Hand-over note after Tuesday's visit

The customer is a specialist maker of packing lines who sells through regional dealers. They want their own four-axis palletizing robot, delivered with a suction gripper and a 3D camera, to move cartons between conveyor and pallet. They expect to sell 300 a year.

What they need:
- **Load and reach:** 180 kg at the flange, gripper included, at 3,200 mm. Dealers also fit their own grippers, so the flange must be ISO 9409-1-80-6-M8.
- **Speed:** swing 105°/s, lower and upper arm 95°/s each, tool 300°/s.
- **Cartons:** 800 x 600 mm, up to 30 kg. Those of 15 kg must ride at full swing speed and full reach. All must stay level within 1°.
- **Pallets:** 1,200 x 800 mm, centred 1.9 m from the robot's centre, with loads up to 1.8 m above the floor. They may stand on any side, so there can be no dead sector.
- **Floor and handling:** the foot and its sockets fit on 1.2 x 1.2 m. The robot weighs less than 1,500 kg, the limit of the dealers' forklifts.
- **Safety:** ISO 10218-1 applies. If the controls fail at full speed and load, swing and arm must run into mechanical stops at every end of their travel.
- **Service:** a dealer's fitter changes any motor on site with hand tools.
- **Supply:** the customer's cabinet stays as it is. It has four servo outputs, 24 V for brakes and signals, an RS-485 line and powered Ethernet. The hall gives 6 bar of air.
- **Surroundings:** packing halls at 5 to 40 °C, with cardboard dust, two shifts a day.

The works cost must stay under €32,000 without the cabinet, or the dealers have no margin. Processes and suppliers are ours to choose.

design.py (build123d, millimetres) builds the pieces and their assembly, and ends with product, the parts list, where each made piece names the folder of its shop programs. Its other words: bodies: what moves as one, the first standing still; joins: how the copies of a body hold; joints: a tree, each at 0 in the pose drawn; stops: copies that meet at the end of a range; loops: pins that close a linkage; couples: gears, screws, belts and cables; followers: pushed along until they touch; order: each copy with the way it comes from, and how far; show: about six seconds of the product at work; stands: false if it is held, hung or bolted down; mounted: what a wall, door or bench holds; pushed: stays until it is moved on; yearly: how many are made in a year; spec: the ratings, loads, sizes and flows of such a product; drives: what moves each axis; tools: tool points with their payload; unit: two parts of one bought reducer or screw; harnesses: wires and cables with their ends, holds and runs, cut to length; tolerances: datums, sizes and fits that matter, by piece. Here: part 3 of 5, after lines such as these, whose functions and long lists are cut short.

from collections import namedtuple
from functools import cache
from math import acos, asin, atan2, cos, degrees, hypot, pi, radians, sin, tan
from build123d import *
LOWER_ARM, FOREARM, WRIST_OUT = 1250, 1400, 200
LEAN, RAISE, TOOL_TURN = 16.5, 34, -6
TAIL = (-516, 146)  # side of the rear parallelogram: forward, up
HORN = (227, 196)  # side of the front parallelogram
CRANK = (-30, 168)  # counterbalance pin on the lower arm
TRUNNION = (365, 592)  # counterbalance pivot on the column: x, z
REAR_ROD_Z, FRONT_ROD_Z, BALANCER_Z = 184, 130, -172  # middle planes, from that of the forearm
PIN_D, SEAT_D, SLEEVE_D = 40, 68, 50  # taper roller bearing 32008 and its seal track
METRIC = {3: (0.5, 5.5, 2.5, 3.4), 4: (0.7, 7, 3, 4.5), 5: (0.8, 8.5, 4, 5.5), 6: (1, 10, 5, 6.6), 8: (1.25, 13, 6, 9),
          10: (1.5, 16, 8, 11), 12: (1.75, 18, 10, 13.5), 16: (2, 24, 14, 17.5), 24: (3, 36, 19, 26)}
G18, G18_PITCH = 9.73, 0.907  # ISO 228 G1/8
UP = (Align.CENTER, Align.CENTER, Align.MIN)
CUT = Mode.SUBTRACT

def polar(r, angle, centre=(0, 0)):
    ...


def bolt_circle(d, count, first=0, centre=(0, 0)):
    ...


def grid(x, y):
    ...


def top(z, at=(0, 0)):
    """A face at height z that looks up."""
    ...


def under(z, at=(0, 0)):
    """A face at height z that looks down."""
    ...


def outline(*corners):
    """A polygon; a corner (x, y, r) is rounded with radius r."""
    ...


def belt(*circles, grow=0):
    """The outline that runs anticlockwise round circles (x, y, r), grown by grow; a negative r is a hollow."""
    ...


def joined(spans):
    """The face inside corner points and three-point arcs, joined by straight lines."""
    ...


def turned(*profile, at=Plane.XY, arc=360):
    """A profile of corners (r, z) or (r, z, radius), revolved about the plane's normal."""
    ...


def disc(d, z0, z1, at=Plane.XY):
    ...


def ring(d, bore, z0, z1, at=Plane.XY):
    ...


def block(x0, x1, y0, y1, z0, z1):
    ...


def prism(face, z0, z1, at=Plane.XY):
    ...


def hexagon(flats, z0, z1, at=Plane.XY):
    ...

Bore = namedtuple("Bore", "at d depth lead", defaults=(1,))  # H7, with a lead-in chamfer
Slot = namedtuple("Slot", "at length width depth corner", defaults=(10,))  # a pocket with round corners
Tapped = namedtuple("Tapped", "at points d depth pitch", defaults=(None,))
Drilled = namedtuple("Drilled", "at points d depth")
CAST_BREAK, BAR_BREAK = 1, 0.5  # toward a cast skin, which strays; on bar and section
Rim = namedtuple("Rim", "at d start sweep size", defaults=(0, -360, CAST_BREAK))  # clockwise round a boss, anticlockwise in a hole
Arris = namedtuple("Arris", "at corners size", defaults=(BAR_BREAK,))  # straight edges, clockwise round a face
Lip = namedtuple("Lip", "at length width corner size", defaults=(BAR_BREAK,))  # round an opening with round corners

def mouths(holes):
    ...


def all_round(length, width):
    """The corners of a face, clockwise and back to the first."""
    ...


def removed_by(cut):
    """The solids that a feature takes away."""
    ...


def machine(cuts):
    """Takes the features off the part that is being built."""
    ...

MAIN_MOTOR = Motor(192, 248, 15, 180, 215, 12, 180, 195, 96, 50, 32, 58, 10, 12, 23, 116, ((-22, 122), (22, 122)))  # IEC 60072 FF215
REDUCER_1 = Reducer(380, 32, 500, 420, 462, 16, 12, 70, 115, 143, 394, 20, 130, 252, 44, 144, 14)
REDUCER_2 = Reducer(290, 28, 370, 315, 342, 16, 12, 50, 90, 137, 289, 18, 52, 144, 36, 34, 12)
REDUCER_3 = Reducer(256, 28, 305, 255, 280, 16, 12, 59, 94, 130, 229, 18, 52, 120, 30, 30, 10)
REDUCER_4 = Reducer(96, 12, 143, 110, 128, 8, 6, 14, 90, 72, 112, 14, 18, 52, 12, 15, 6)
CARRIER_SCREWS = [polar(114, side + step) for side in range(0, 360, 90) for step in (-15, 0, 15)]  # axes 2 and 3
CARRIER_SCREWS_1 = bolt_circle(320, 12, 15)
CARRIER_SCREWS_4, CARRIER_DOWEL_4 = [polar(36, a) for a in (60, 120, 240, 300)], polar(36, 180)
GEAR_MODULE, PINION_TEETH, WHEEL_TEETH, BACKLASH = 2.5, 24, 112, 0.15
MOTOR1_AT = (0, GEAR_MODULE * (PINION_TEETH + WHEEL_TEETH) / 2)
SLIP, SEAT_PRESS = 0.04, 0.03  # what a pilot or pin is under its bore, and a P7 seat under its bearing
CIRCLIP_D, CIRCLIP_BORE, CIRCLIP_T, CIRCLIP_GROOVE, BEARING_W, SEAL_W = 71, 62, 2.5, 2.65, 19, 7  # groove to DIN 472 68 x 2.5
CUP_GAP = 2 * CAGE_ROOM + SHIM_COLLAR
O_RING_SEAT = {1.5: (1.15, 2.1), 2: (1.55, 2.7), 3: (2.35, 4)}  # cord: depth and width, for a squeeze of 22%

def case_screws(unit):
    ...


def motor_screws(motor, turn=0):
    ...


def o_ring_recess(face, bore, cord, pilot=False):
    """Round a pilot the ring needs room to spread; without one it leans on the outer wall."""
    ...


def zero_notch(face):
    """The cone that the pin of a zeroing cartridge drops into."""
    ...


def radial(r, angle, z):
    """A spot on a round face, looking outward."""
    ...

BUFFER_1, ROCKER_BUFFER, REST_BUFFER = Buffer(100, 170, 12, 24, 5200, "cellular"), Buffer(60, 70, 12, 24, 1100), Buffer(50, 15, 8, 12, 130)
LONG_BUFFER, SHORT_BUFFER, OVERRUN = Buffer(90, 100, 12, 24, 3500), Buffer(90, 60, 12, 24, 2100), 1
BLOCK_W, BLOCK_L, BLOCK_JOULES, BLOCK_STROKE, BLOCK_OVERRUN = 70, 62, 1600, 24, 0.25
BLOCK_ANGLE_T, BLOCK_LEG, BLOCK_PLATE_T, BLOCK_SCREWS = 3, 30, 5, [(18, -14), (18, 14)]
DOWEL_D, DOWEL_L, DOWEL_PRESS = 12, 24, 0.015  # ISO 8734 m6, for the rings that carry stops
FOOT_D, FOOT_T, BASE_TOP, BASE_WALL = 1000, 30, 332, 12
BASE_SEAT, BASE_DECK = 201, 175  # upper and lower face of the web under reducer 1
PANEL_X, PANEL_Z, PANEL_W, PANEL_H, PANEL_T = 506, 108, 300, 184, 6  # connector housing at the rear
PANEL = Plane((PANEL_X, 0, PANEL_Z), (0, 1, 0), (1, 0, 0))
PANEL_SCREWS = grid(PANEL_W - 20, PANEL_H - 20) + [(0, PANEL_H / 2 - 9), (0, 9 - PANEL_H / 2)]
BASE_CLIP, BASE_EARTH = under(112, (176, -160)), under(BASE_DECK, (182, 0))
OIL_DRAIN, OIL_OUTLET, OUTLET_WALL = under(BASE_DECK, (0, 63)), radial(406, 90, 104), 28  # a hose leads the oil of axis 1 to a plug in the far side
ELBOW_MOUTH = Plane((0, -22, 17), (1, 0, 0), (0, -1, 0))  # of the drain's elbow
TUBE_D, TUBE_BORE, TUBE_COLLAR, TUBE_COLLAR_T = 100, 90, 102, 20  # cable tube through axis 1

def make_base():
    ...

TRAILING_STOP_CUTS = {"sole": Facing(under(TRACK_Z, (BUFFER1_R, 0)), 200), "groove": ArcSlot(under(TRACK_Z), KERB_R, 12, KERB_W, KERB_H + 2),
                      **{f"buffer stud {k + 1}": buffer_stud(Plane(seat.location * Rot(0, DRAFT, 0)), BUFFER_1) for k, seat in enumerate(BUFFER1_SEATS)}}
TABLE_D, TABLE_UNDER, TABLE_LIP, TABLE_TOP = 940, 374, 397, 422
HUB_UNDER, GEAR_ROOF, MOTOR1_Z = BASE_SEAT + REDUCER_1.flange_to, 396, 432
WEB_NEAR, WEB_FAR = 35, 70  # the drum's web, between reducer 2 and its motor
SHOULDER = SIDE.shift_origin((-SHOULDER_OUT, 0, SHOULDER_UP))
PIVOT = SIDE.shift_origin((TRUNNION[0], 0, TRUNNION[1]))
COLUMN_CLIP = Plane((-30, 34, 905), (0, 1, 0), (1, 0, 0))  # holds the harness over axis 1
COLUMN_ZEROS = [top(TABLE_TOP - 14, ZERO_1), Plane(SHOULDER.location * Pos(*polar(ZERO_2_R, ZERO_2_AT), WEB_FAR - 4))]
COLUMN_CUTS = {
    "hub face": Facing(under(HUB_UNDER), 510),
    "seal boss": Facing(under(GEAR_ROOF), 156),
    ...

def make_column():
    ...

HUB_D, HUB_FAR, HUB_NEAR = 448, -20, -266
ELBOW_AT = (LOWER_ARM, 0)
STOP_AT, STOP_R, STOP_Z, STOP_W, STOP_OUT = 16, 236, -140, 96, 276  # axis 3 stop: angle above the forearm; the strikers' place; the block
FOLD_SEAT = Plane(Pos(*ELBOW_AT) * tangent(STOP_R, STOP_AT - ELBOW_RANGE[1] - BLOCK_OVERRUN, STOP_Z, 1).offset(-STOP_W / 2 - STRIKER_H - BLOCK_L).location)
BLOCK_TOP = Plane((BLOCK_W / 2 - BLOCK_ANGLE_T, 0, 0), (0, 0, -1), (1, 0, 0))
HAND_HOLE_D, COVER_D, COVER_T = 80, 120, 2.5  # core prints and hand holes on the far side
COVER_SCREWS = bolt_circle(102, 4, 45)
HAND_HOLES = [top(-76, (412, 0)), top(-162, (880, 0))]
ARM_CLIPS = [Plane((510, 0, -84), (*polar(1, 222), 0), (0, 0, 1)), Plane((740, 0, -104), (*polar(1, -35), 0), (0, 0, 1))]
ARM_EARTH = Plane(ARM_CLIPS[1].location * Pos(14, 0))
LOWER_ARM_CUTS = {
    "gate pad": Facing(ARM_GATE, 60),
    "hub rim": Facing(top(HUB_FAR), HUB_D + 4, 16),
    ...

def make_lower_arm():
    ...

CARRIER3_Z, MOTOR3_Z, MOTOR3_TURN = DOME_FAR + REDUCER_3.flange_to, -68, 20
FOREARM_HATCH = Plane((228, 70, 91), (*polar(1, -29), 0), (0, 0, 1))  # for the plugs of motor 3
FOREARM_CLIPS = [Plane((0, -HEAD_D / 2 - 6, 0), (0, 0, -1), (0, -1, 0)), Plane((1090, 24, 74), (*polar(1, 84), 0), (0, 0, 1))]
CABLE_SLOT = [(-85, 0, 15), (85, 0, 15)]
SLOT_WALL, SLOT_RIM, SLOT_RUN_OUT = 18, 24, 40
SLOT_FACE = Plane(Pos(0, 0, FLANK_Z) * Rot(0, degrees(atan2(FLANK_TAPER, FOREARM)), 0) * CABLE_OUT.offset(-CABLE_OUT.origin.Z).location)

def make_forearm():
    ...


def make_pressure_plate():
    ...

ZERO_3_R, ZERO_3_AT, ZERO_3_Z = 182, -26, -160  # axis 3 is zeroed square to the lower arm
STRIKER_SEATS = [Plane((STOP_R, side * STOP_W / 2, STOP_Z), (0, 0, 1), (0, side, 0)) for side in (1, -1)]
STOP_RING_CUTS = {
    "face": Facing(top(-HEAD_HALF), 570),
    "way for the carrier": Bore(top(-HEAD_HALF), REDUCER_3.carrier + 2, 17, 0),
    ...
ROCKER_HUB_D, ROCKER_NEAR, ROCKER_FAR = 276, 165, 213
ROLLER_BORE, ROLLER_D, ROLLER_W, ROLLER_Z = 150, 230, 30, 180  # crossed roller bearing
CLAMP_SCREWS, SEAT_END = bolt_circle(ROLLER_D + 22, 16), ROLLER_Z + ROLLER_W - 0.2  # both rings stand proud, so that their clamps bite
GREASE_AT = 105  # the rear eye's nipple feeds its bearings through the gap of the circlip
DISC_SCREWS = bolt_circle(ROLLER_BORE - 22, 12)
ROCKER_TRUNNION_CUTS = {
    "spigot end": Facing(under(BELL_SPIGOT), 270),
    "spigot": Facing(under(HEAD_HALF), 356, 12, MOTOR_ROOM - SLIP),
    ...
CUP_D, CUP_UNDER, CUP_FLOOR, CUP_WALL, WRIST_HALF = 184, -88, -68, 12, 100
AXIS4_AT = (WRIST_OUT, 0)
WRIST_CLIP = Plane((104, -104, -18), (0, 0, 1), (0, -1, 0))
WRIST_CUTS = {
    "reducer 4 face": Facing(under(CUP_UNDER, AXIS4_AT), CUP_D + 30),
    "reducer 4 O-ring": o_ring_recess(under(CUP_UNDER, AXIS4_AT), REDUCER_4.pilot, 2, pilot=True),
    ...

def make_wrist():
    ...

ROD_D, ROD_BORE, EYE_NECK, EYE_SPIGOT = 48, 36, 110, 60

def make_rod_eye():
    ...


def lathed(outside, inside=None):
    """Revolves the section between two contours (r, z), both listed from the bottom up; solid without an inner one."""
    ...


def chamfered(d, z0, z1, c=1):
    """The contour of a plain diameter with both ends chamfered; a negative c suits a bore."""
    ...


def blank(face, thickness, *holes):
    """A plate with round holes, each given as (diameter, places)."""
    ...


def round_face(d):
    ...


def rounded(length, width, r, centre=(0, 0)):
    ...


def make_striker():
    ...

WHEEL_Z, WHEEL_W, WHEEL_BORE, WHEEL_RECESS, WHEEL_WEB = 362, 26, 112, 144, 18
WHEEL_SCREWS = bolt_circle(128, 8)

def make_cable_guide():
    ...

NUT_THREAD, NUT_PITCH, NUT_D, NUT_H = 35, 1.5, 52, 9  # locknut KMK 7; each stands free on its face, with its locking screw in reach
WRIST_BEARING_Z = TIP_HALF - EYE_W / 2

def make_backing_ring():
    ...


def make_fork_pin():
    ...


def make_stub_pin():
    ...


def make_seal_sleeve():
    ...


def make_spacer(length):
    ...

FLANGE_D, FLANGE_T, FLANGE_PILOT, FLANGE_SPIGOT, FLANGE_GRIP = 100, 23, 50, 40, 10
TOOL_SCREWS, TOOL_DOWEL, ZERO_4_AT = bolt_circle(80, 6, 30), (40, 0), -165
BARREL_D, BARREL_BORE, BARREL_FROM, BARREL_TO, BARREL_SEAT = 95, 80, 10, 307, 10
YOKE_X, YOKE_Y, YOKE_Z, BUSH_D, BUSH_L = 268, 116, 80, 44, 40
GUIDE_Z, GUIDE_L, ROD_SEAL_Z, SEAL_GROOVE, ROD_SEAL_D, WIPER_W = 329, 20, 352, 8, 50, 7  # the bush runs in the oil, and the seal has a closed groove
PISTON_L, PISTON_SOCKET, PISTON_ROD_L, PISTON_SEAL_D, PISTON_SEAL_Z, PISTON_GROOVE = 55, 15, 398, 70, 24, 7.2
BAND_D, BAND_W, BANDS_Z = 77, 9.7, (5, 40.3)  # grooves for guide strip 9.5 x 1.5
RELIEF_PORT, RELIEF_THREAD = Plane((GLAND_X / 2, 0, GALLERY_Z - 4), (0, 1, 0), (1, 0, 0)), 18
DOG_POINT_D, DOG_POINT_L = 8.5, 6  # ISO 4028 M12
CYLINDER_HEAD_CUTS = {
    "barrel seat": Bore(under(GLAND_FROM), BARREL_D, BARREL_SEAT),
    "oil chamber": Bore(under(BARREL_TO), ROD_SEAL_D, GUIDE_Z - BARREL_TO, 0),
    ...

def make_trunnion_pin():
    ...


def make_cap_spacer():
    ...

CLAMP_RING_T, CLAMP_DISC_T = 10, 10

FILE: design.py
POWER_SOCKETS, DATA_SOCKETS, AIR_INLET, EARTH_AT = [(-108, 22), (-108, -22), (-66, 22), (-66, -22)], [(88, 52), (-24, 36), (-24, 0)], (-24, -36), (-87, 58)
MOTOR_KEYS = (0, 80, 160, 240)  # no motor's plug fits another's socket
LUG_T, EARTH_NUT_H = 1, 6.8  # a crimped ring terminal; ISO 4032 M8
BOARD_W, BOARD_H, BOARD_T, BOARD_AT, STANDOFF_L = 110, 100, 1.6, (60, -14), 10
BOARD_SCREWS = grid(BOARD_W - 10, BOARD_H - 10)
# A closed metal box screens the board. The screens of the cables end all round in its sockets.
BOX_W, BOX_H, BOX_WALL, BOX_AT, PILLAR_L = 120, 140, 3, (60, 0), 50
BOX_L = STANDOFF_L + BOARD_T + PILLAR_L
RESOLVER_SOCKETS, LID_AT = [(24, y) for y in (-48, -20, 8, 36)], (0, BOARD_AT[1] - BOX_AT[1])  # as the board's places
LID_CUTS = {"resolver sockets": Tapped(top(PANEL_T), RESOLVER_SOCKETS, 16, PANEL_T + 3, 1.5), "screw holes": Drilled(top(PANEL_T), BOARD_SCREWS, 3.4, PANEL_T + 1)}
PANEL_CUTS = {
    "motor sockets": Tapped(top(PANEL_T), POWER_SOCKETS, 25, PANEL_T + 3, 1.5),
    "data sockets and air inlet": Tapped(top(PANEL_T), DATA_SOCKETS + [AIR_INLET], 16, PANEL_T + 3, 1.5),
    "earth screw": Tapped(top(PANEL_T), [EARTH_AT], 8, PANEL_T + 3),
    "standoffs": Tapped(top(PANEL_T, BOARD_AT), BOARD_SCREWS, 3, PANEL_T + 2),
}


def make_cover():
    with BuildPart() as cover:
        blank(round_face(COVER_D), COVER_T, (5.5, COVER_SCREWS))
    return cover.part


def make_clamp_ring():
    with BuildPart() as clamp:
        blank(round_face(ROCKER_HUB_D - 6), CLAMP_RING_T, (ROLLER_D - 14, [(0, 0)]), (9, CLAMP_SCREWS))
    return clamp.part


def make_clamp_disc():
    with BuildPart() as clamp:
        blank(round_face(ROLLER_BORE + 14), CLAMP_DISC_T, (9, DISC_SCREWS), (11, [(0, 0)] + bolt_circle(56, 8)))  # vents motor 3
    return clamp.part

def make_connector_panel():
    with BuildPart() as panel:
        blank(rounded(PANEL_W, PANEL_H, 8), PANEL_T, (6.6, PANEL_SCREWS))
        machine(PANEL_CUTS)
    return panel.part


def make_resolver_box():
    with BuildPart() as box:
        with BuildSketch():
            Rectangle(BOX_W, BOX_H)
            Rectangle(BOX_W - 2 * BOX_WALL, BOX_H - 2 * BOX_WALL, mode=CUT)
        extrude(amount=BOX_L)
    return box.part


def make_box_lid():
    with BuildPart() as lid:
        extrude(rounded(BOX_W, BOX_H, 2, LID_AT), PANEL_T, dir=(0, 0, 1))
        machine(LID_CUTS)
    return lid.part


def make_resolver_board():
    with BuildPart() as board:
        blank(outline(*grid(BOARD_W, BOARD_H)), BOARD_T, (3.2, BOARD_SCREWS))
    return board.part


# ---------------------------------------------------------------- gripper: z from the top of its plate, y along the spine
PLATE_L, PLATE_T, PLATE_BORE, REBATE_W, REBATE_DEEP = 336, 15, 60, 12, 7
TOOL_RING_D, TOOL_RING_T = 98, 4  # a steel ring under the heads of the tool screws
SPINE_W, SPINE_H, SPINE_L, SPINE_WALL = 170, 80, 690, 5
SPINE_UNDER = -PLATE_T - SPINE_H
RAIL_W, RAIL_H, RAIL_L, RAILS_Y, RAIL_SCREWS = 20, 30, 580, (-335, -110, 110, 335), (105, 150)
RAIL_Z, SLOT_LIP, SLOT_DEEP = SPINE_UNDER - RAIL_H / 2, 1.8, 6.3  # slot 5 of the usual 20 mm profiles
BRACE_T, BRACE_REACH, BRACE_BAR = 10, 205, 11
# Sixteen cups hold 1,090 N at 0.6 bar of vacuum. With a margin of two, that is a carton of 35 kg at 2.9 m/s2 sideways, or of 17 kg at the arm's full swing.
CUPS_X = (-222, -70, 70, 222)
HOLDER_L, HOLDER_W, HOLDER_H, HOLDER_SCREW, HOLDER_DROP = 26, 20, 30, 11, 3
HOLDER_FROM = -9.5
# Ejectors and manifolds inside the spine
MANIFOLD, MANIFOLD_FROM, MANIFOLD_TO, MANIFOLD_PORTS, EJECTOR_H = 30, 116, 250, (130, 156, 182, 216), 32
MANIFOLD_Z = SPINE_UNDER + SPINE_WALL + EJECTOR_H + MANIFOLD / 2
EJECTOR_SCREWS, SUCTION_AT = [(9, 143), (-9, 230)], (0, 199)
CAMERA_X, CAMERA_Z, CAMERA_SOCKET_Z = -128, -90, -60  # its back, its middle, its socket
BRACKET_T, BRACKET_W, BRACKET_TO, BRACKET_TOP, CAMERA_SCREW_Z = 4, 90, -56, -70, -80
BRACKET_SCREWS = [(-68, 30), (-68, -30)]
GRIPPER_PLATE_CUTS = {
    **{f"rebate {k + 1}": Slot(top(PLATE_T, (0, way * PLATE_L / 2)), SPINE_W + 24, 2 * REBATE_W, REBATE_DEEP) for k, way in enumerate((1, -1))},
    "cable way": Bore(top(PLATE_T), PLATE_BORE, PLATE_T + 1, 0),
    "edges of the top": Arris(top(PLATE_T), all_round(SPINE_W, PLATE_L - 2 * REBATE_W)),
    **{f"edge of rebate {k + 1}": Arris(top(PLATE_T - REBATE_DEEP), [(side * way * SPINE_W / 2, way * PLATE_L / 2) for side in (-1, 1)]) for k, way in enumerate((1, -1))},
    "edge of the cable way": Rim(top(PLATE_T), PLATE_BORE, 0, 360, BAR_BREAK),
    "tool screws": Drilled(top(PLATE_T), TOOL_SCREWS, 9, PLATE_T + 1),
}
SPINE_HATCH = Slot(under(SPINE_UNDER), 106, 170, SPINE_WALL + 1, 40)
SPINE_WINDOWS = [Slot(Plane((x, y, -61), (0, 1, 0), (x, 0, 0)), 145, 50, SPINE_WALL + 1, 5) for x, y in grid(SPINE_W, 265)]
SPINE_ENDS = [Plane((0, way * SPINE_L / 2, SPINE_UNDER + SPINE_H / 2), (1, 0, 0), (0, way, 0)) for way in (1, -1)]
SPINE_CUTS = {
    "cable way": Bore(top(-PLATE_T), PLATE_BORE, SPINE_WALL + 1, 0),
    "tool screws": Drilled(top(-PLATE_T), TOOL_SCREWS, 9, SPINE_WALL + 1),
    "way for driver and hand": SPINE_HATCH,
    "holes for the cup fittings": Drilled(under(SPINE_UNDER), grid(2 * CUPS_X[2], 2 * MANIFOLD_PORTS[0]), 17, SPINE_WALL + 1),
    "ejector screws": Drilled(under(SPINE_UNDER), [(way * x, -way * y) for x, y in EJECTOR_SCREWS for way in (1, -1)], 5.5, SPINE_WALL + 1),
    "bracket screws": Tapped(under(SPINE_UNDER), BRACKET_SCREWS, 5, SPINE_WALL + 2),
    **{f"window {k + 1}": window for k, window in enumerate(SPINE_WINDOWS)},
    "way for the camera plug": Bore(Plane((-SPINE_W / 2, 0, CAMERA_SOCKET_Z), (0, 1, 0), (-1, 0, 0)), 28, SPINE_WALL + 1, 0),
    **{f"edge of opening {k + 1}": Lip(slot.at, slot.length, slot.width, slot.corner) for k, slot in enumerate(SPINE_WINDOWS + [SPINE_HATCH])},
    **{f"outer edges of end {k + 1}": Arris(end, all_round(SPINE_W, SPINE_H)) for k, end in enumerate(SPINE_ENDS)},
    **{f"inner edges of end {k + 1}": Lip(end, SPINE_W - 2 * SPINE_WALL, SPINE_H - 2 * SPINE_WALL, 1) for k, end in enumerate(SPINE_ENDS)},
}
RAIL_CUTS = {"screw holes": Drilled(top(RAIL_H / 2), [(way * x, 0) for x in RAIL_SCREWS for way in (1, -1)], 5.5, RAIL_H + 1)}
BRACE_CUTS = {"rail screws": Tapped(Plane((0, 0, BRACE_T / 2), (1, 0, 0), (0, -1, 0)), [(x, 0) for x in RAIL_SCREWS], 5, BRACE_BAR + 2)}
HOLDER_CUTS = {
    "screw hole": Drilled(Plane((HOLDER_SCREW, HOLDER_W / 2, HOLDER_DROP), (1, 0, 0), (0, 1, 0)), [(0, 0)], 5.5, HOLDER_W + 1),
    "port for cup and fitting": Tapped(top(HOLDER_H / 2), [(0, 0)], G18, HOLDER_H + 2, G18_PITCH),
}
MANIFOLD_CUTS = {
    "gallery": Drilled(Plane((0, MANIFOLD_TO, 0), (1, 0, 0), (0, 1, 0)), [(0, 0)], 10, MANIFOLD_TO - MANIFOLD_PORTS[0] + 6),
    "gallery plug": Tapped(Plane((0, MANIFOLD_TO, 0), (1, 0, 0), (0, 1, 0)), [(0, 0)], 12, 15, 1.5),
    **{f"hose ports {k + 1}": Tapped(Plane((way * MANIFOLD / 2, 0, 0), (0, 1, 0), (way, 0, 0)), [(y, 0) for y in MANIFOLD_PORTS], G18, 9, G18_PITCH) for k, way in enumerate((1, -1))},
    "suction port": Drilled(under(-MANIFOLD / 2, SUCTION_AT), [(0, 0)], 8, 13),
    "ejector screws": Tapped(under(-MANIFOLD / 2), [(x, -y) for x, y in EJECTOR_SCREWS], 5, 9.5),
}
RAIL_SLOT = [(0, -2.6), (SLOT_LIP, -2.6), (SLOT_LIP, -5.5), (SLOT_DEEP, -5.5), (SLOT_DEEP, 5.5), (SLOT_LIP, 5.5), (SLOT_LIP, 2.6), (0, 2.6)]
RAIL_SIDE = [(RAIL_W / 2 - d, z) for d, z in [(1, -RAIL_H / 2), (0, 1 - RAIL_H / 2), *RAIL_SLOT, (0, RAIL_H / 2 - 1), (1, RAIL_H / 2)]]
RAIL_SECTION = RAIL_SIDE + [(-y, -z) for y, z in RAIL_SIDE]


def make_gripper_plate():
    with BuildPart() as plate:
        Box(SPINE_W, PLATE_L, PLATE_T, align=UP)
        machine(GRIPPER_PLATE_CUTS)
    return plate.part


def make_pressure_ring():
    with BuildPart() as washer:
        blank(round_face(TOOL_RING_D), TOOL_RING_T, (PLATE_BORE + 2, [(0, 0)]), (9, TOOL_SCREWS))
    return washer.part


def make_spine():
    with BuildPart() as spine:
        with BuildSketch(Plane.XZ), Locations((0, SPINE_UNDER + SPINE_H / 2)):
            Rectangle(SPINE_W, SPINE_H)
            Rectangle(SPINE_W - 2 * SPINE_WALL, SPINE_H - 2 * SPINE_WALL, mode=CUT)
        extrude(amount=SPINE_L / 2, both=True)
        machine(SPINE_CUTS)
    return spine.part


def brace_blank():
    """An open triangle; x from the spine's middle, y up from its underside."""
    root, rise = SPINE_W / 2, SPINE_H - 4
    with BuildPart() as brace:
        extrude(outline((root, 0), (BRACE_REACH, 0), (BRACE_REACH, 4), (root + 3, rise), (root, rise)), BRACE_T, dir=(0, 0, 1))
        extrude(outline((root + 8, BRACE_BAR, 2), (BRACE_REACH - 31, BRACE_BAR, 2), (root + 8, rise - 15, 2)), BRACE_T, dir=(0, 0, 1), mode=CUT)
    return brace.part


def make_brace():
    with BuildPart() as brace:
        add(brace_blank())
        machine(BRACE_CUTS)
    return brace.part


def make_rail():
    with BuildPart() as rail:
        extrude(Plane.YZ * outline(*RAIL_SECTION), RAIL_L / 2, both=True)
        machine(RAIL_CUTS)
    return rail.part


def make_cup_holder():
    with BuildPart() as holder:
        with Locations((HOLDER_FROM + HOLDER_L / 2, 0, 0)):
            Box(HOLDER_L, HOLDER_W, HOLDER_H)
        machine(HOLDER_CUTS)
    return holder.part


def make_manifold():
    with BuildPart() as manifold:
        with Locations((0, (MANIFOLD_FROM + MANIFOLD_TO) / 2, 0)):
            Box(MANIFOLD, MANIFOLD_TO - MANIFOLD_FROM, MANIFOLD)
        machine(MANIFOLD_CUTS)
    return manifold.part


def make_camera_bracket():
    t, low = BRACKET_T, SPINE_UNDER - BRACKET_T
    with BuildPart() as bracket:
        extrude(Plane.XZ * outline((BRACKET_TO, low), (BRACKET_TO, low + t), (CAMERA_X + t, low + t, t), (CAMERA_X + t, BRACKET_TOP), (CAMERA_X, BRACKET_TOP),
                                   (CAMERA_X, low, 2 * t)), BRACKET_W / 2, both=True)
        for x, y in BRACKET_SCREWS:
            add([disc(5.5, 0, t, top(low, (x, y))), disc(5.5, 0, t, Plane((CAMERA_X, y, CAMERA_SCREW_Z), (0, 1, 0), (1, 0, 0)))], mode=CUT)
    return bracket.part


# ---------------------------------------------------------------- bought servomotors
PLAY = 0.05  # between the turning and the standing parts of a bought unit


def motor_sizes(motor):
    """Journal, width of a bearing, and the stator's diameter."""
    journal = 5 * round(motor.shaft / 4)
    return journal, round(0.45 * journal), motor.body - 20


def motor_sockets(motor):
    """The mouths of the power socket and the resolver socket."""
    return [Plane((motor.reach, y, z), (0, 1, 0), (1, 0, 0)) for y, z in motor.sockets]


def make_motor_housing(motor):
    journal, width, stator = motor_sizes(motor)
    arm, side, end = round(motor.circle * 0.35 - 1.1 * motor.screw), motor.body / 2, motor.length + motor.cap_l
    quarter = [(side, -arm, 5), (side, arm, 5), (arm, arm, 6)]
    with BuildPart() as housing:
        Box(motor.flange, motor.flange, motor.thick, align=UP)
        Cylinder(motor.corner / 2, motor.thick, align=UP, mode=Mode.INTERSECT)
        with Locations(*motor_screws(motor)):
            Hole(METRIC[motor.screw][3] / 2)
        extrude(outline(*[(x * c - y * s, x * s + y * c, r) for c, s in ((1, 0), (0, 1), (-1, 0), (0, -1)) for x, y, r in quarter]), motor.length, dir=(0, 0, 1))
        lathed(chamfered(motor.pilot - SLIP, -4, 1, 0.5))
        add(turned((0, motor.length), (motor.cap / 2, motor.length), (motor.cap / 2, end - 4, 7), (16, end - 4), (14, end), (0, end)))
        for mouth in motor_sockets(motor):
            add([disc(motor.socket, side - motor.reach, 0, mouth), prism(rounded(motor.socket + 5, motor.socket + 5, 3), side - motor.reach, side - motor.reach + 3, mouth)])
        add(turned((0, -4), (journal * 0.7, -4), (journal * 0.7, 3), (journal, 3), (journal, width + 4), (stator / 2, width + 4), (stator / 2, motor.length - width - 4),
                   (journal, motor.length - width - 4), (journal, motor.length - 3), (journal * 0.6, motor.length - 3), (journal * 0.6, motor.length),
                   (26, motor.length), (26, end - 7), (0, end - 7)), mode=CUT)
    return housing.part


def make_motor_stator(motor):
    _, width, stator = motor_sizes(motor)
    start, end, bore = width + 8, 0.66 * motor.length, round(0.58 * stator)
    with BuildPart() as core:
        add(ring(stator, bore, start + 9, end - 9))
        with Locations((0, 0, (start + end) / 2)), PolarLocations((stator + bore) / 4 - 1, 12):
            Box((stator - bore) / 2 - 8, bore / 4.5, end - start)  # the coils
    return core.part


def make_motor_rotor(motor):
    journal, width, stator = motor_sizes(motor)
    with BuildPart() as rotor:
        lathed(chamfered(motor.shaft - SLIP / 2, -motor.shaft_l, 2))
        add([disc(journal - PLAY, 0, motor.length - 3), disc(journal + 8, 3 + width + PLAY, motor.length - 3 - width - PLAY),
             disc(round(0.58 * stator) - 2, width + 17, 0.66 * motor.length - 9), disc(0.7 * stator, 0.7 * motor.length + 4.2, 0.7 * motor.length + 7.8),
             disc(25, motor.length - 4, motor.length + 15)])
        add(prism(belt((0, 12, motor.key / 2 - 0.02), (0, motor.shaft_l - 8, motor.key / 2 - 0.02)), 0, motor.shaft / 2 + motor.key * 0.3, Plane((0, 0, 0), (0, -1, 0), (1, 0, 0))))
        add(disc(motor.end_screw, -motor.shaft_l, motor.end_screw + 16 - motor.shaft_l), mode=CUT)
    return rotor.part


def sealed_bearing(d, bore, width):
    wall = (d - bore) / 2
    with BuildPart() as bearing:
        add(ring(d, bore, 0, width))
        add([ring(d - wall / 2, bore + wall / 2, z, z + 1) for z in (0, width - 1)], mode=CUT)
    return bearing.part


def make_motor_bearing(motor):
    journal, width, _ = motor_sizes(motor)
    return sealed_bearing(2 * journal, journal, width)


def motor_bearing_places(motor):
    return [Pos(0, 0, 3), Pos(0, 0, motor.length - 3 - motor_sizes(motor)[1])]


def make_motor_brake(motor):
    journal, width, stator = motor_sizes(motor)
    start = 0.7 * motor.length
    with BuildPart() as brake:
        add(ring(0.85 * stator, journal + 12, start, motor.length - width - 4))
        add(disc(0.7 * stator + 2, start + 4, start + 8), mode=CUT)
    return brake.part


def make_motor_resolver(motor):
    with BuildPart() as resolver:
        add(ring(52, 26, motor.length, motor.length + 15))
    return resolver.part


# ---------------------------------------------------------------- bought cycloidal reducers
RING_PINS, CASE_SINK_4, TORQUE_ARM_Z, TORQUE_ARM_AT = 30, 8, 28, -135


def reducer_levels(unit):
    """Where the two main bearings begin, where the carrier ends, and the thickness of a disc."""
    first, end = unit.plate + 4 + unit.race / 2, unit.length - unit.gear - 2
    second = end - 2 - unit.race
    return first, second, end, (second - first - unit.race - 3) / 2


def carrier_threads(unit):
    """Places, diameter and depth."""
    if unit is REDUCER_4:
        return CARRIER_SCREWS_4, 12, 22
    return CARRIER_SCREWS_1 if unit is REDUCER_1 else CARRIER_SCREWS, 16, 26.5


def make_reducer_case(unit):
    first, second, end, _ = reducer_levels(unit)
    with BuildPart() as case:
        lathed(chamfered(unit.flange, unit.flange_from, unit.flange_to))
        with Locations(*case_screws(unit)):
            Hole(METRIC[unit.screw][3] / 2)
        lathed(chamfered(unit.pilot - SLIP, unit.plate + 2, max(end, unit.flange_to + 6)))
        add([disc(unit.bore, 0, first + unit.race), disc(unit.bore - unit.race, first + unit.race, second), disc(unit.bore, second, unit.length),
             disc(min(unit.bore, unit.pilot - 10), second, 200)], mode=CUT)
        add([disc(unit.race / 2, first + unit.race + 1, second - 1, top(0, p)) for p in bolt_circle(unit.bore - unit.race, RING_PINS, 3)])
        if unit is REDUCER_2:  # a guard over the spur gears, open to the oil
            add([ring(unit.bore + 8, unit.bore, end, unit.length + 4), ring(unit.bore + 8, unit.pinion - 4, unit.length + 1, unit.length + 4)])
            add([disc(80, unit.length, unit.length + 4, top(0, p)) for p in bolt_circle(190, 6)], mode=CUT)
        if unit is REDUCER_3:
            add(removed_by(zero_notch(radial(unit.flange / 2, 90 - STOP_AT - ZERO_3_AT, CARRIER3_Z - ZERO_3_Z))), mode=CUT)
        if unit is REDUCER_4:
            add([disc(11, 0, CASE_SINK_4, top(unit.flange_from, p)) for p in case_screws(unit)], mode=CUT)
            add(disc(6, unit.flange / 2 - 13, unit.flange, Plane((0, 0, TORQUE_ARM_Z), (0, 0, 1), (*polar(1, TORQUE_ARM_AT), 0))), mode=CUT)
    return case.part


def make_reducer_carrier(unit):
    first, second, end, _ = reducer_levels(unit)
    hub, (places, d, deep) = unit.bore - 2 * unit.race - PLAY, carrier_threads(unit)
    with BuildPart() as carrier:
        lathed(chamfered(unit.carrier - SLIP, 0, unit.plate))
        add([disc(unit.bore - 1.5 * unit.race, unit.plate, first - PLAY), disc(hub, unit.plate, first + unit.race), disc(hub, second, end),
             disc(unit.bore - 1.5 * unit.race, end - 2 + PLAY, end)] + [disc(unit.crank, first, end, top(0, p)) for p in bolt_circle(unit.cranks, 3, 60)])
        add([disc(unit.centre, 0, end)] + [disc(unit.crank, first, end, top(0, p)) for p in bolt_circle(unit.cranks, 3)] + [disc(d, 0, deep, top(0, p)) for p in places], mode=CUT)
        if unit is REDUCER_1:
            add(disc(unit.centre + 8, 0, first), mode=CUT)
        if unit is REDUCER_4:
            add(disc(unit.centre, 0, unit.plate))
            add([disc(FLANGE_SPIGOT, 0, 5), disc(8, 0, 10, top(0, CARRIER_DOWEL_4))], mode=CUT)
    return carrier.part


def make_reducer_bearing(unit):
    return sealed_bearing(unit.bore, unit.bore - 2 * unit.race, unit.race)


def make_reducer_seal(unit):
    """Its lip is drawn free."""
    return make_shaft_seal(unit.bore - 1.68 * unit.race, unit.bore, unit.race / 2)


def disc_places(unit):
    first, _, _, thick = reducer_levels(unit)
    return [Pos(way * unit.race / 12, 0, first + unit.race + 1 + k * (thick + 1)) for k, way in enumerate((1, -1))]


def make_cycloid_disc(unit):
    lobes, throw = RING_PINS - 1, unit.race / 12
    r = unit.bore / 2 - 0.75 * unit.race - 2 * throw - 0.2
    spans = [[Vector(polar(r + rise * (-1) ** k, 180 * (k + step) / lobes)) for step, rise in ((0, 0), (0.5, throw), (1, 0))] for k in range(2 * lobes)]
    with BuildPart() as wheel:
        blank(joined(spans), reducer_levels(unit)[3], (unit.centre + 4 * throw, [(0, 0)]), (1.2 * unit.crank, bolt_circle(unit.cranks, 6)))
    return wheel.part


def make_crankshaft(unit):
    first, _, _, thick = reducer_levels(unit)
    with BuildPart() as crank:
        add([disc(unit.crank, first, unit.length), disc(unit.cranks - unit.pinion - 0.4, unit.length - unit.gear, unit.length)])
        add([disc(1.2 * unit.crank, 0, thick, Plane(place)) for place in disc_places(unit)])
    return crank.part


def make_input_gear(unit, motor, reach, seat):
    """It sits on the motor's keyed shaft and ends so far from its flange; a screw bears on the seat."""
    sleeve, neck = round(motor.shaft * 1.56), motor.shaft_l + motor.end_screw
    with BuildPart() as gear:
        lathed(chamfered(sleeve, -neck, -5))
        lathed(chamfered(unit.pinion, -reach, 2 - neck, 0.5))
        add([disc(motor.shaft, -motor.shaft_l, 0), disc(METRIC[motor.end_screw][3], -reach, 0), disc(METRIC[motor.end_screw][1] + 1.5, -reach - 1, -seat)], mode=CUT)
        add(block(0, motor.shaft / 2 + motor.key * 0.33, -motor.key / 2, motor.key / 2, -motor.shaft_l, 0), mode=CUT)
    return gear.part


def make_input_sleeve():
    """The hollow input gear of reducer 1, which carries the centre gear."""
    unit, face = REDUCER_1, WHEEL_Z - BASE_SEAT
    first, _, end, _ = reducer_levels(unit)
    with BuildPart() as sleeve:
        add([disc(unit.centre + 6, first - 6, first - PLAY), disc(unit.centre - 2 * PLAY, first - 6, face), disc(unit.pinion, end + PLAY, face)])
        lathed(chamfered(WHEEL_BORE - SLIP, end, face + 6, 0.5))
        add([disc(TUBE_D + 4, 0, 200)] + [disc(6, -14, 0, top(face, p)) for p in WHEEL_SCREWS], mode=CUT)
    return sleeve.part


# ---------------------------------------------------------------- bought bearings, seals and fasteners
def make_cap_screw(d, length):
    _, head, key, _ = METRIC[d]
    with BuildPart() as screw:
        lathed([(0.45 * d, -length), (d / 2, 0.05 * d - length), (d / 2, 0), (head / 2, 0), (head / 2, 0.9 * d), (head / 2 - 0.09 * d, d)])
        add(hexagon(key, 0.45 * d, d), mode=CUT)
    return screw.part


def make_button_screw(d, length):
    with BuildPart() as screw:
        lathed([(0.4 * d, -length), (d / 2, 0.1 * d - length), (d / 2, 0), (0.95 * d, 0), (0.95 * d, 0.08 * d), (0.75 * d, 0.42 * d, 0.8 * d), (0.4 * d, 0.55 * d)])
        add(hexagon(0.6 * d, 0.15 * d, d), mode=CUT)
    return screw.part


def make_stud(d, length, key=0):
    """A threaded rod or, with a key size, a set screw."""
    with BuildPart() as stud:
        lathed(chamfered(d, -length, 0, 0.6))
        if key:
            add(hexagon(key, -0.65 * d, 0), mode=CUT)
    return stud.part


def make_dog_point_screw():
    with BuildPart() as screw:
        add([make_stud(12, 30 - DOG_POINT_L, 6), disc(DOG_POINT_D, -30, -10)])
    return screw.part


def make_hex_nut(d, flats, high):
    with BuildPart() as nut:
        add(hexagon(flats, 0, high))
        Hole(d / 2)
    return nut.part


def make_ring(d, bore, length):
    """A washer, shim, bush or tube."""
    with BuildPart() as part:
        Cylinder(d / 2, length, align=UP)
        Hole(bore / 2)
    return part.part


def make_dowel(d, length):
    with BuildPart() as pin:
        lathed(chamfered(d + DOWEL_PRESS, 0, length, 0.5))
    return pin.part


def make_diamond_pin(d, shank, head):
    """The shank is p6. The head is g6 and relieved along x, toward the spigot, so that it only clocks the flange."""
    with BuildPart() as pin:
        lathed(chamfered(d + 0.02, 0, shank, 0.5) + chamfered(d - 0.01, shank, shank + head, 0.5)[1:])
        add(prism(round_face(2 * d) - outline((0.35 * d, 0), (0, 0.7 * d), (-0.35 * d, 0), (0, -0.7 * d)), shank, shank + head), mode=CUT)
    return pin.part


def make_locknut():
    with BuildPart() as nut:
        lathed(chamfered(NUT_D, 0, NUT_H))
        Hole(NUT_THREAD / 2)
        with PolarLocations(NUT_D / 2, 4):
            Box(4, 5, 3 * NUT_H, mode=CUT)
        add(hexagon(2.5, -3, 1, radial(NUT_D / 2, 135, NUT_H / 2)), mode=CUT)  # its locking screw
    return nut.part


def make_circlip():
    with BuildPart() as clip:
        add(ring(CIRCLIP_D - 0.1, CIRCLIP_BORE, 0.02 - CIRCLIP_T / 2, CIRCLIP_T / 2 - 0.02))
        add(Rot(0, 0, GREASE_AT) * block(0, 40, -6, 6, -2, 2), mode=CUT)
    return clip.part


def make_taper_outer_ring():
    with BuildPart() as cup:
        lathed(chamfered(SEAT_D, 0, 14.5, 0.6), [(28.2, 0), (31.8, 14.5)])
    return cup.part


def make_taper_inner_ring():
    """With its rollers and cage as one ring."""
    with BuildPart() as cone:
        lathed([(24, 0), (24, 2.2), (28.45, 1.2), (31.7, 14.3), (26.5, 15.5), (26.5, BEARING_W)], chamfered(PIN_D, 0, BEARING_W, -0.8))
    return cone.part


def make_roller_ring(outer):
    """A ring of the crossed roller bearing; the inner one holds the rollers."""
    pitch, middle = (ROLLER_BORE + ROLLER_D) / 4 - 0.75 + (PLAY if outer else 0), ROLLER_W / 2
    track = [(pitch, 0), (pitch, middle - 6.5), (pitch + 6.5, middle), (pitch, middle + 6.5), (pitch, ROLLER_W)]
    with BuildPart() as part:
        lathed(*((chamfered(ROLLER_D, 0, ROLLER_W), track) if outer else (track, chamfered(ROLLER_BORE, 0, ROLLER_W, -1))))
    return part.part


def make_shaft_seal(shaft, d, width):
    """The air side lies on z = 0."""
    section = [(0.22, 0), (0.93, 0), (1, 0.1), (1, 0.9), (0.93, 1), (0.74, 1), (0.74, 0.28), (0.4, 0.28), (0.45, 0.9), (0.25, 0.95), (0, 0.75), (0, 0.68), (0.22, 0.28)]
    with BuildPart() as seal:
        add(turned(*[((shaft + a * (d - shaft)) / 2, b * width) for a, b in section]))
    return seal.part


def make_sealing_cap():
    with BuildPart() as cap:
        lathed(chamfered(SEAT_D, 0, 8, 0.4))
        add(disc(SEAT_D - 5, 2, 8), mode=CUT)
    return cap.part


def make_u_seal(bore, d):
    """Its lips are drawn free."""
    inner, outer, lip = bore / 2, d / 2, 0.45
    with BuildPart() as seal:
        add(turned((inner - lip, 0), (inner + 1.5, 0), ((inner + outer) / 2, 4), (outer - 1.5, 0), (outer + lip, 0), (outer + lip, 5), (outer, 7), (inner, 7), (inner - lip, 5)))
    return seal.part


def make_guide_ring():
    """A strip with a gap, sprung over the piston."""
    with BuildPart() as band:
        add(ring(BARREL_BORE - SLIP, BAND_D, 0.1, BAND_W - 0.1))
        add(block(0, BARREL_BORE, -1.5, 1.5, 0, BAND_W), mode=CUT)
    return band.part


def make_wiper():
    """Its lip is drawn free."""
    r = PIN_D / 2
    with BuildPart() as wiper:
        add(turned((r + 0.6, 0), (ROD_SEAL_D / 2, 0), (ROD_SEAL_D / 2, WIPER_W), (r + 2.5, WIPER_W), (r + 0.8, WIPER_W + 3), (r - 0.3, WIPER_W + 3), (r + 0.6, WIPER_W - 1)))
    return wiper.part


def make_o_ring(bore, cord):
    with BuildPart() as seal:
        Torus((bore + cord) / 2, cord / 2)
    return seal.part


def make_screw_plug():
    with BuildPart() as plug:
        lathed([(5.2, -12), (6, -11.2), (6, 0), (8.5, 0), (8.5, 3)])
        add(hexagon(6, -4, 3), mode=CUT)
    return plug.part


def make_grease_nipple():
    with BuildPart() as nipple:
        add([disc(8, -6, 1), hexagon(9, 0.5, 3)])
        add(turned((0, 1), (3, 3), (0, 3)), mode=CUT)
    return nipple.part


def make_fitting(thread, thread_l, flats, hex_h, d, high, bore=0, back=0):
    """A screwed-in part: thread, hexagon and a round body, which may come out at the back as well."""
    with BuildPart() as fitting:
        add([disc(thread, -thread_l, 0), hexagon(flats, 0, hex_h)])
        lathed(chamfered(d, -back, high, 0.6))
        if bore:
            Hole(bore / 2)
    return fitting.part


def make_zeroing_cartridge(reach):
    """Its sprung pin ends so far under its seat; the mastering probe pushes it on into the notch."""
    with BuildPart() as cartridge:
        add([make_fitting(8, 8, 13, 3, 12, 9), disc(6, 3 - reach, 0), disc(3, -reach, 0)])
    return cartridge.part


def make_socket(thread, flats, d, pins, key, back=14):
    """A bulkhead socket, whose key stands at this angle to the first pin. A long back takes a second plug, and a short one has leads."""
    with BuildPart() as socket:
        add(make_fitting(thread, PANEL_T + 2, flats, 4, d, 22, back=PANEL_T + back))
        add(disc(d - 3, 10, 22), mode=CUT)
        add([disc(d / 12, 10, 18, top(0, p)) for p in bolt_circle(d / 2, pins)] + [disc(d / 8, 10, 21, top(0, polar(d / 2 - 1.5, key)))])
    return socket.part


def make_standoff(length):
    with BuildPart() as standoff:
        add([hexagon(5.5, 0, length), disc(3, -6, 0)])
        add(disc(3, length - 7, length), mode=CUT)
    return standoff.part


def make_buffer_stud(buffer):
    r = buffer.stud / 2
    with BuildPart() as stud:
        lathed([(r - 0.8, -buffer.stud_l), (r, 0.8 - buffer.stud_l), (r, 0), (buffer.d / 2, 0), (buffer.d / 2, 3)])
    return stud.part


def make_buffer_pad(buffer):
    with BuildPart() as cushion:
        lathed([(buffer.d / 2, 3), (buffer.d / 2, buffer.high, buffer.d / 12), (5, buffer.high)])
    return cushion.part


def make_block_angle():
    half, inner = BLOCK_W / 2, BLOCK_TOP.origin.X
    with BuildPart() as angle:
        extrude(Plane.XZ * outline((-half, 0), (inner, 0), (inner, -BLOCK_LEG), (half, -BLOCK_LEG), (half, BLOCK_ANGLE_T, 2), (-half, BLOCK_ANGLE_T)), half, both=True)
        add(removed_by(Drilled(BLOCK_TOP.offset(BLOCK_ANGLE_T), BLOCK_SCREWS, 10, BLOCK_ANGLE_T + 1)), mode=CUT)
    return angle.part


def make_block_layer(start, thickness):
    """The pad or the striking plate of the square buffer."""
    with BuildPart() as layer:
        extrude(top(start) * rounded(BLOCK_W, BLOCK_W, 4), thickness, dir=(0, 0, 1))
    return layer.part


def make_drain_elbow():
    with BuildPart() as elbow:
        add([make_fitting(12, 9, 14, 5, 14, 26), disc(13, -22, 0, ELBOW_MOUTH)])
        add([disc(7, -9, 20), disc(7, -22, 0, ELBOW_MOUTH)], mode=CUT)
    return elbow.part


def clip_axis(d):
    """Where the bundle lies in a P-clip, from its screw; it runs along y."""
    return Plane((-d / 2 - 9, 0, d / 2 + 3), (1, 0, 0), (0, 1, 0))


def make_cable_clip(d):
    axis = clip_axis(d)
    with BuildPart() as clip:
        add([disc(d + 6, -7.5, 7.5, axis), block(axis.origin.X, 7.5, -7.5, 7.5, 0, 2)])
        add([disc(d, -9, 9, axis), disc(6.4, 0, 2)], mode=CUT)
    return clip.part


# ---------------------------------------------------------------- other bought units
def make_accumulator():
    with BuildPart() as bottle:
        add(make_fitting(22, 12, 32, 14, 30, 24))
        lathed([(14, 20), (47.5, 24, 22), (47.5, 254, 22), (12, 256), (12, 272)])
        add([disc(10, -12, 40), turned((0, 30), (42.5, 30, 18), (42.5, 248, 18), (0, 248))], mode=CUT)
    return bottle.part


def make_relief_valve():
    """Drawn shut; the two holes in its side are the outlet."""
    with BuildPart() as valve:
        add(make_fitting(RELIEF_THREAD, 12, 27, 12, 25, 58))
        add([disc(10, -12, 10), disc(8, -14, 14, Plane.XZ.shift_origin((0, 0, 20)))], mode=CUT)
    return valve.part


def make_gauge():
    with BuildPart() as gauge:
        add(make_fitting(12, 12, 17, 10, 14, 14))
        lathed(chamfered(50, 12, 36, 2))
        add([disc(44, 34, 36), disc(3, -12, 8)], mode=CUT)
    return gauge.part


UNION_D, UNION_L, UNION_CORE, UNION_LUG_AT = 115, 78, 96, -110
UNION_PORTS = [top(-36, polar(hypot(87, y), UNION_LUG_AT + degrees(atan2(y, 87)))) for y in (20, 0, -20)]  # signals, Ethernet, air
UNION_OUTLETS = [under(-UNION_L - 15, (x, 18)) for x in (-10, 10)]  # signals and air for each half of the gripper
TORQUE_ARM, UNION_ZERO = radial(REDUCER_4.flange / 2 + 5, TORQUE_ARM_AT, FLANGE_T + TORQUE_ARM_Z), radial(UNION_D / 2 + 2, ZERO_4_AT, FLANGE_T / 2)


def make_union_stator():
    with BuildPart() as stator:
        lathed(chamfered(UNION_D, 6.1 - UNION_L, FLANGE_T + REDUCER_4.flange_from - 4, 0.5))
        add(prism(rounded(60, 60, 8, (68, 0)), -66, -46, Plane.XY.rotated((0, 0, UNION_LUG_AT))))
        add([disc(12, -10, 0, port) for port in UNION_PORTS] + [disc(18, -4, 0, UNION_ZERO)])
        add(disc(8, -10, 0, UNION_ZERO), mode=CUT)
        add([prism(rounded(36, 18, 3, (-8, 0)), -8, 0, TORQUE_ARM), prism(rounded(8, 18, 3, (-22, 0)), -24, 0, TORQUE_ARM)])
        add([disc(UNION_CORE + 2 * PLAY, -UNION_L, 0), disc(FLANGE_D + 2, -6.1, 40), disc(REDUCER_4.flange, FLANGE_T + REDUCER_4.flange_from - 3, 70), disc(6.6, -9, 0, TORQUE_ARM)], mode=CUT)
    return stator.part


def make_union_rotor():
    with BuildPart() as rotor:
        add([disc(UNION_CORE, -UNION_L, 0), disc(UNION_D, -UNION_L, 6 - UNION_L), disc(FLANGE_D, -6, 0), disc(8 - SLIP, 0, 8, top(0, TOOL_DOWEL))])
        lathed(chamfered(FLANGE_PILOT - SLIP, -5, 5, 0.6))
        lathed(chamfered(PLATE_BORE - 0.3, -UNION_L - 8, -5))
        add([Rot(0, 0, turn) * disc(d, -8, 0, port) for d, port in zip((8, 12), UNION_OUTLETS) for turn in (0, 180)])
        with Locations(*TOOL_SCREWS):
            Hole(4.5)
    return rotor.part


CAMERA_W, CAMERA_L, CAMERA_H, FIN = 116, 162, 96, 8

def make_camera():
    """z from its middle, x from its back; lens and light look down."""
    x, low, high = -CAMERA_W / 2, -CAMERA_H / 2, CAMERA_H / 2

    def arch(half, crown, r):
        return outline((-half, low, 3), (half, low, 3), (half, crown, r), (-half, crown, r))

    with BuildPart() as camera:
        add(prism(arch(CAMERA_W / 2 - FIN, high - FIN, 22), FIN - CAMERA_L / 2, CAMERA_L / 2 - FIN, Plane.XZ.shift_origin((x, 0, 0))))
        for k in range(-4, 5):
            add(prism(arch(CAMERA_L / 2 - (FIN + 1) * (k % 2), high - max(abs(k) - 2, 0) ** 2 * 2, 14), -2, 2, Plane.YZ.offset(x + 11 * k)))
        for k in range(8):
            add(prism(arch(CAMERA_W / 2, high - 22, 7), -3, 3, Plane((x, 19 * k - 66.5, 0), (1, 0, 0), (0, -1, 0))))
        add(block(x + 4, x + 40, -3, 3, high - FIN, high), mode=CUT)  # slot across the upper fins
        add(prism(rounded(CAMERA_W - 4, CAMERA_L + 2, 8, (x, 0)), -16, -10))  # seam between the housing's halves
        add([block(-FIN - 4, 0, -40, 40, 0, 20), disc(12, -20, 8, Plane((0, 0, CAMERA_SOCKET_Z - CAMERA_Z), (0, 1, 0), (1, 0, 0)))])
        add([prism(rounded(70, 44, 6, (x, y)), low, low + 2) for y in (-45, 45)] + [disc(34, 0, 3, top(low, (x, 0)))], mode=CUT)
        add([disc(5, -9, 0, Plane((0, y, CAMERA_SCREW_Z - CAMERA_Z), (0, 1, 0), (1, 0, 0))) for _, y in BRACKET_SCREWS], mode=CUT)
    return camera.part


EJECTOR_PORTS = [Plane((x, MANIFOLD_FROM - 6, 16), (1, 0, 0), (0, -1, 0)) for x in (-10, 10)]  # valve and switch, air


def make_ejector():
    with BuildPart() as ejector:
        blank(rounded(40, MANIFOLD_TO - MANIFOLD_FROM - 10, 3, (0, (MANIFOLD_FROM + MANIFOLD_TO) / 2 - 5)), EJECTOR_H, (5.5, EJECTOR_SCREWS))
        add([disc(d, -7, 0, port) for d, port in zip((8, 12), EJECTOR_PORTS)])
        add(disc(18, 19, 50, Plane((0, SUCTION_AT[1], 14), (0, 1, 0), (1, 0, 0))))  # silencer
        add([disc(8, 12, EJECTOR_H, top(0, SUCTION_AT)), *removed_by(o_ring_recess(top(EJECTOR_H, SUCTION_AT), 9, 1.5))], mode=CUT)
    return ejector.part


def make_suction_cup():
    with BuildPart() as cup:
        lathed([(7, 5), (7, 11, 3), (17, 14, 12), (20, 18.4), (20, 19)], [(4, 5), (4, 15.3), (14, 15.8, 8), (19, 19)])
    return cup.part


def make_grommet():
    with BuildPart() as grommet:
        add(turned((10, -SPINE_WALL - 3), (13.5, -SPINE_WALL - 3), (15, -SPINE_WALL), (14, -SPINE_WALL), (14, 0), (17, 0), (17, 3, 2), (10, 3, 2)))
    return grommet.part


def make_edge_guard():
    """A rubber channel round the forearm's cable slot, drawn as fitted."""
    with BuildPart() as guard:
        add([prism(belt(*CABLE_SLOT, grow=lip), *span) for lip, span in ((4, (0, 2)), (0, (-SLOT_WALL, 0)), (0.8, (-SLOT_WALL - 2, -SLOT_WALL)))])
        add(prism(belt(*CABLE_SLOT, grow=-2), -SLOT_WALL - 2, 2), mode=CUT)
    return guard.part


def make_slot_nut():
    with BuildPart() as nut:
        add([block(-5.75, 5.75, -4, 4, -3.7, 0), block(-5.75, 5.75, -2.4, 2.4, 0, 0.8)])
        Hole(2.5)
    return nut.part


def make_rail_cap():
    with BuildPart() as cap:
        extrude(rounded(RAIL_W + 4, RAIL_H + 6, 3), 8, dir=(0, 0, 1))
        add([disc(14, 0, 8, top(0, (way * x, way * y))) for x, y in ((RAIL_W / 2 + 7, 0), (0, RAIL_H / 2 + 8)) for way in (1, -1)], mode=CUT)  # waists between its four corners
        with Locations(*[(way * (RAIL_W - SLOT_LIP - SLOT_DEEP) / 2, 0, -4) for way in (1, -1)]):
            Box(SLOT_DEEP - SLOT_LIP, 11.1, 8)  # pegs, 0.1 over the slot
    return cap.part


# ---------------------------------------------------------------- where everything stands
FLIP = Rot(180, 0, 0)
ARM = SHOULDER.location * Rot(0, 0, 90 + LEAN)
ELBOW = SHOULDER.location * Pos(*polar(LOWER_ARM, 90 + LEAN))
FORE = ELBOW * Rot(0, 0, RAISE)
TIP = ELBOW * Pos(*polar(FOREARM, RAISE))
WRIST = Pos(TIP.position) * Rot(0, 0, 180)
STOP_RING = FORE * Rot(0, 0, STOP_AT)
CASES = [Pos(0, 0, BASE_SEAT), ARM * Pos(0, 0, WEB_NEAR) * FLIP, ARM * Pos(*ELBOW_AT, CARRIER3_Z) * FLIP, WRIST * Pos(*AXIS4_AT, CUP_UNDER - REDUCER_4.flange_to)]
CARRIERS = [CASES[0], SHOULDER.location * Pos(0, 0, WEB_NEAR) * FLIP, FORE * Pos(0, 0, CARRIER3_Z) * Rot(0, 0, MOTOR3_TURN) * FLIP, CASES[3] * Rot(0, 0, 180 + TOOL_TURN)]
MOTORS = [Pos(*MOTOR1_AT, MOTOR1_Z) * Rot(0, 0, 90), SHOULDER.location * Pos(0, 0, WEB_FAR) * Rot(0, 0, 180),
          FORE * Pos(0, 0, MOTOR3_Z) * Rot(0, 0, MOTOR3_TURN), WRIST * Pos(*AXIS4_AT, CUP_FLOOR) * Rot(0, 0, -90)]
WHEEL_TURN = Rot(0, 0, 180 / WHEEL_TEETH)
GEAR_SEAT = MAIN_MOTOR.shaft_l + 80  # of the screw in the input gears of axes 2 and 3
GEAR_REACH = {2: WEB_FAR - WEB_NEAR + REDUCER_2.length, 3: MOTOR3_Z - CARRIER3_Z + REDUCER_3.length,
              4: CUP_FLOOR - CUP_UNDER + REDUCER_4.flange_to - REDUCER_4.length + REDUCER_4.gear}
# the six pivots: the two ends of the rear rod, the crank, the wrist, the two ends of the front rod
PIVOTS = [SHOULDER.location * Pos(*TAIL, REAR_ROD_Z), ELBOW * Pos(*TAIL, REAR_ROD_Z), ARM * Pos(*CRANK, BALANCER_Z), TIP,
          ELBOW * Pos(*HORN, FRONT_ROD_Z), TIP * Pos(*HORN, FRONT_ROD_Z)]
BEARING_SIDES = [pivot * side * Pos(0, 0, WRIST_BEARING_Z if pivot is TIP else 0) for side in (Pos(), FLIP) for pivot in PIVOTS]  # far, then near
FRONT_ROD = PIVOTS[4] * Rot(0, 0, RAISE)
PULL = PIVOTS[2].position - PIVOT.offset(BALANCER_Z).origin
BALANCER = Plane(PIVOT.offset(BALANCER_Z).origin, (0, -1, 0), PULL).location
ROD_Z = PULL.length - EYE_NECK - PISTON_ROD_L
PISTON_Z = ROD_Z + PISTON_SOCKET - PISTON_L
BUFFERS = {name: (buffer, [frame * cut.at.location for key, cut in cuts.items() if key.startswith(("buffer stud", f"{name.lower()} buffer"))]) for name, buffer, frame, cuts in (
    ("Axis 1", BUFFER_1, Pos(), TRAILING_STOP_CUTS), ("Forward", LONG_BUFFER, Pos(), COLUMN_CUTS), ("Backward", SHORT_BUFFER, Pos(), COLUMN_CUTS),
    ("Rocker", ROCKER_BUFFER, FORE, ROCKER_TRUNNION_CUTS), ("Wrist", REST_BUFFER, WRIST, WRIST_CUTS))}
FOLD_BUFFER, STRIKERS = ARM * FOLD_SEAT.location, [STOP_RING * seat.location for seat in STRIKER_SEATS]
DRAIN_FITTING = OIL_OUTLET.offset(-OUTLET_WALL).location * FLIP
COVERS = [ARM * face.location for face in HAND_HOLES] + [FORE * FOREARM_HATCH.location]
CLIPS = [(BASE_CLIP.location, 38), (COLUMN_CLIP.location, 38), *[(ARM * face.location, 28) for face in ARM_CLIPS],
         (FORE * FOREARM_CLIPS[0].location, 28), (FORE * FOREARM_CLIPS[1].location, 22), (WRIST * WRIST_CLIP.location, 22)]
EDGE_GUARD = FORE * SLOT_FACE.location
UNION = CASES[3] * Pos(0, 0, -FLANGE_T)
FLANGE = CARRIERS[3] * Pos(0, 0, -FLANGE_T)
GRIPPER = FLANGE * Pos(0, 0, -UNION_L)
HALVES = [GRIPPER, GRIPPER * Rot(0, 0, 180)]
RAILS = [GRIPPER * Pos(0, y, RAIL_Z) for y in RAILS_Y]
HOLDERS = [half * Pos(x, y + (RAIL_W + HOLDER_W) / 2, RAIL_Z - HOLDER_DROP) for half in HALVES for y in RAILS_Y[2:] for x in CUPS_X]
EJECTORS = [half * Pos(0, 0, SPINE_UNDER + SPINE_WALL) for half in HALVES]
MANIFOLDS = [half * Pos(0, 0, MANIFOLD_Z) for half in HALVES]
CAMERA = GRIPPER * Pos(CAMERA_X, 0, CAMERA_Z)
BOARD = PANEL.location * Pos(*BOARD_AT, -STANDOFF_L) * FLIP
LID = BOARD * Pos(0, 0, BOARD_T + PILLAR_L)


def over(frame, holes, grip=0):
    """The places of screws that go into these holes through so much metal."""
    return [frame * mouth.offset(grip).location for mouth in mouths(holes)]


OIL_PLUGS = over(Pos(), COLUMN_CUTS["oil plugs"]) + [ARM * LOWER_ARM_CUTS[f"axis {k} {use} thread"].at.location for k in (2, 3) for use in ("filler", "drain")]
OIL_PLUGS.append(OIL_OUTLET.location)
CARTRIDGES = [face.location for face in COLUMN_ZEROS] + over(STOP_RING, STOP_RING_CUTS["zeroing cartridge thread"]) + [UNION * UNION_ZERO.location]
PIN_REACH = (TABLE_TOP - 14 - BASE_TOP - 3, WEB_FAR - 4 - HUB_FAR - 2, ZERO_3_R - REDUCER_3.flange / 2 - 1.5, (UNION_D - FLANGE_D) / 2 + 1)
CASE_RINGS = [case * Pos(0, 0, unit.flange_to + O_RING_SEAT[cord][0] / 2) for case, unit, cord in zip(CASES, (REDUCER_1, REDUCER_2, REDUCER_3, REDUCER_4), (3, 3, 3, 2))]
CARRIER_RINGS = [carrier * Pos(0, 0, -O_RING_SEAT[3][0] / 2) for carrier in CARRIERS[:3]]
MOTOR_RINGS = [motor * Pos(0, 0, -O_RING_SEAT[2][0] / 2) for motor in MOTORS]
EARTH_STUD, BONDS = PANEL.location * Pos(*EARTH_AT), [BASE_EARTH.location, ARM * ARM_EARTH.location]
GALLERY_PLUGS = [BALANCER * CYLINDER_HEAD_CUTS[f"gallery plug {k}"].at.location for k in (1, 2)] + [place * MANIFOLD_CUTS["gallery plug"].at.location for place in MANIFOLDS]
TRUNNION_PINS = [Plane((TRUNNION[0], BALANCER_Z + way * (YOKE_X / 2 + 0.2), TRUNNION[1]), screw, (0, way, 0)).location for way, screw in ((-1, (0, 0, 1)), (1, (1, 0, 0)))]
HOSE_PORTS = [port for place in MANIFOLDS for k in (1, 2) for port in over(place, MANIFOLD_CUTS[f"hose ports {k}"])]

if __name__ == "__main__":
    screw, button, o_ring, hex_nut = cache(make_cap_screw), cache(make_button_screw), cache(make_o_ring), cache(make_hex_nut)
    main_housing, main_stator, main_rotor = make_motor_housing(MAIN_MOTOR), make_motor_stator(MAIN_MOTOR), make_motor_rotor(MAIN_MOTOR)
    motor_bearing, motor_brake, motor_resolver = cache(make_motor_bearing), cache(make_motor_brake), cache(make_motor_resolver)
    main_bearing, cycloid_disc, crankshaft = cache(make_reducer_bearing), cache(make_cycloid_disc), cache(make_crankshaft)
    plain_ring, fitting, cable_clip, socket, stud = cache(make_ring), cache(make_fitting), cache(make_cable_clip), cache(make_socket), cache(make_stud)
    outer_ring, inner_ring, circlip, locknut = make_taper_outer_ring(), make_taper_inner_ring(), make_circlip(), make_locknut()
    pivot_seal, sealing_cap, seal_sleeve = make_shaft_seal(SLEEVE_D, SEAT_D, SEAL_W), make_sealing_cap(), make_seal_sleeve()
    rod_eye, fork_pin, stub_pin, trunnion_pin = make_rod_eye(), make_fork_pin(), make_stub_pin(), make_trunnion_pin()
    accumulator, tie_rod_nut, cap_spacer, screw_plug = make_accumulator(), hex_nut(12, 18, 10.8), make_cap_spacer(), make_screw_plug()
    stud_plate, cushion, cover, standoff = cache(make_buffer_stud), cache(make_buffer_pad), make_cover(), cache(make_standoff)
    shim_ring, backing_ring, ring_dowel, set_screw = make_spacer(CUP_GAP), make_backing_ring(), make_dowel(DOWEL_D, DOWEL_L), make_dog_point_screw()
    pressure_plate, cable_guide, guide_ring, striker = make_pressure_plate(), make_cable_guide(), make_guide_ring(), make_striker()
    brace, rail, rail_cap, cup_holder = make_brace(), make_rail(), make_rail_cap(), make_cup_holder()
    slot_nut, suction_cup, ejector, manifold = make_slot_nut(), make_suction_cup(), make_ejector(), make_manifold()
    assembly = Compound(children=[
        Location() * make_base(),  # Base-1
        Location() * make_column(),  # Column-1
        ARM * make_lower_arm(),  # Lower arm-1
        FORE * make_forearm(),  # Forearm-1
        WRIST * make_wrist(),  # Wrist-1

        *[place * main_housing for place in MOTORS[:3]],  # Main motor housing
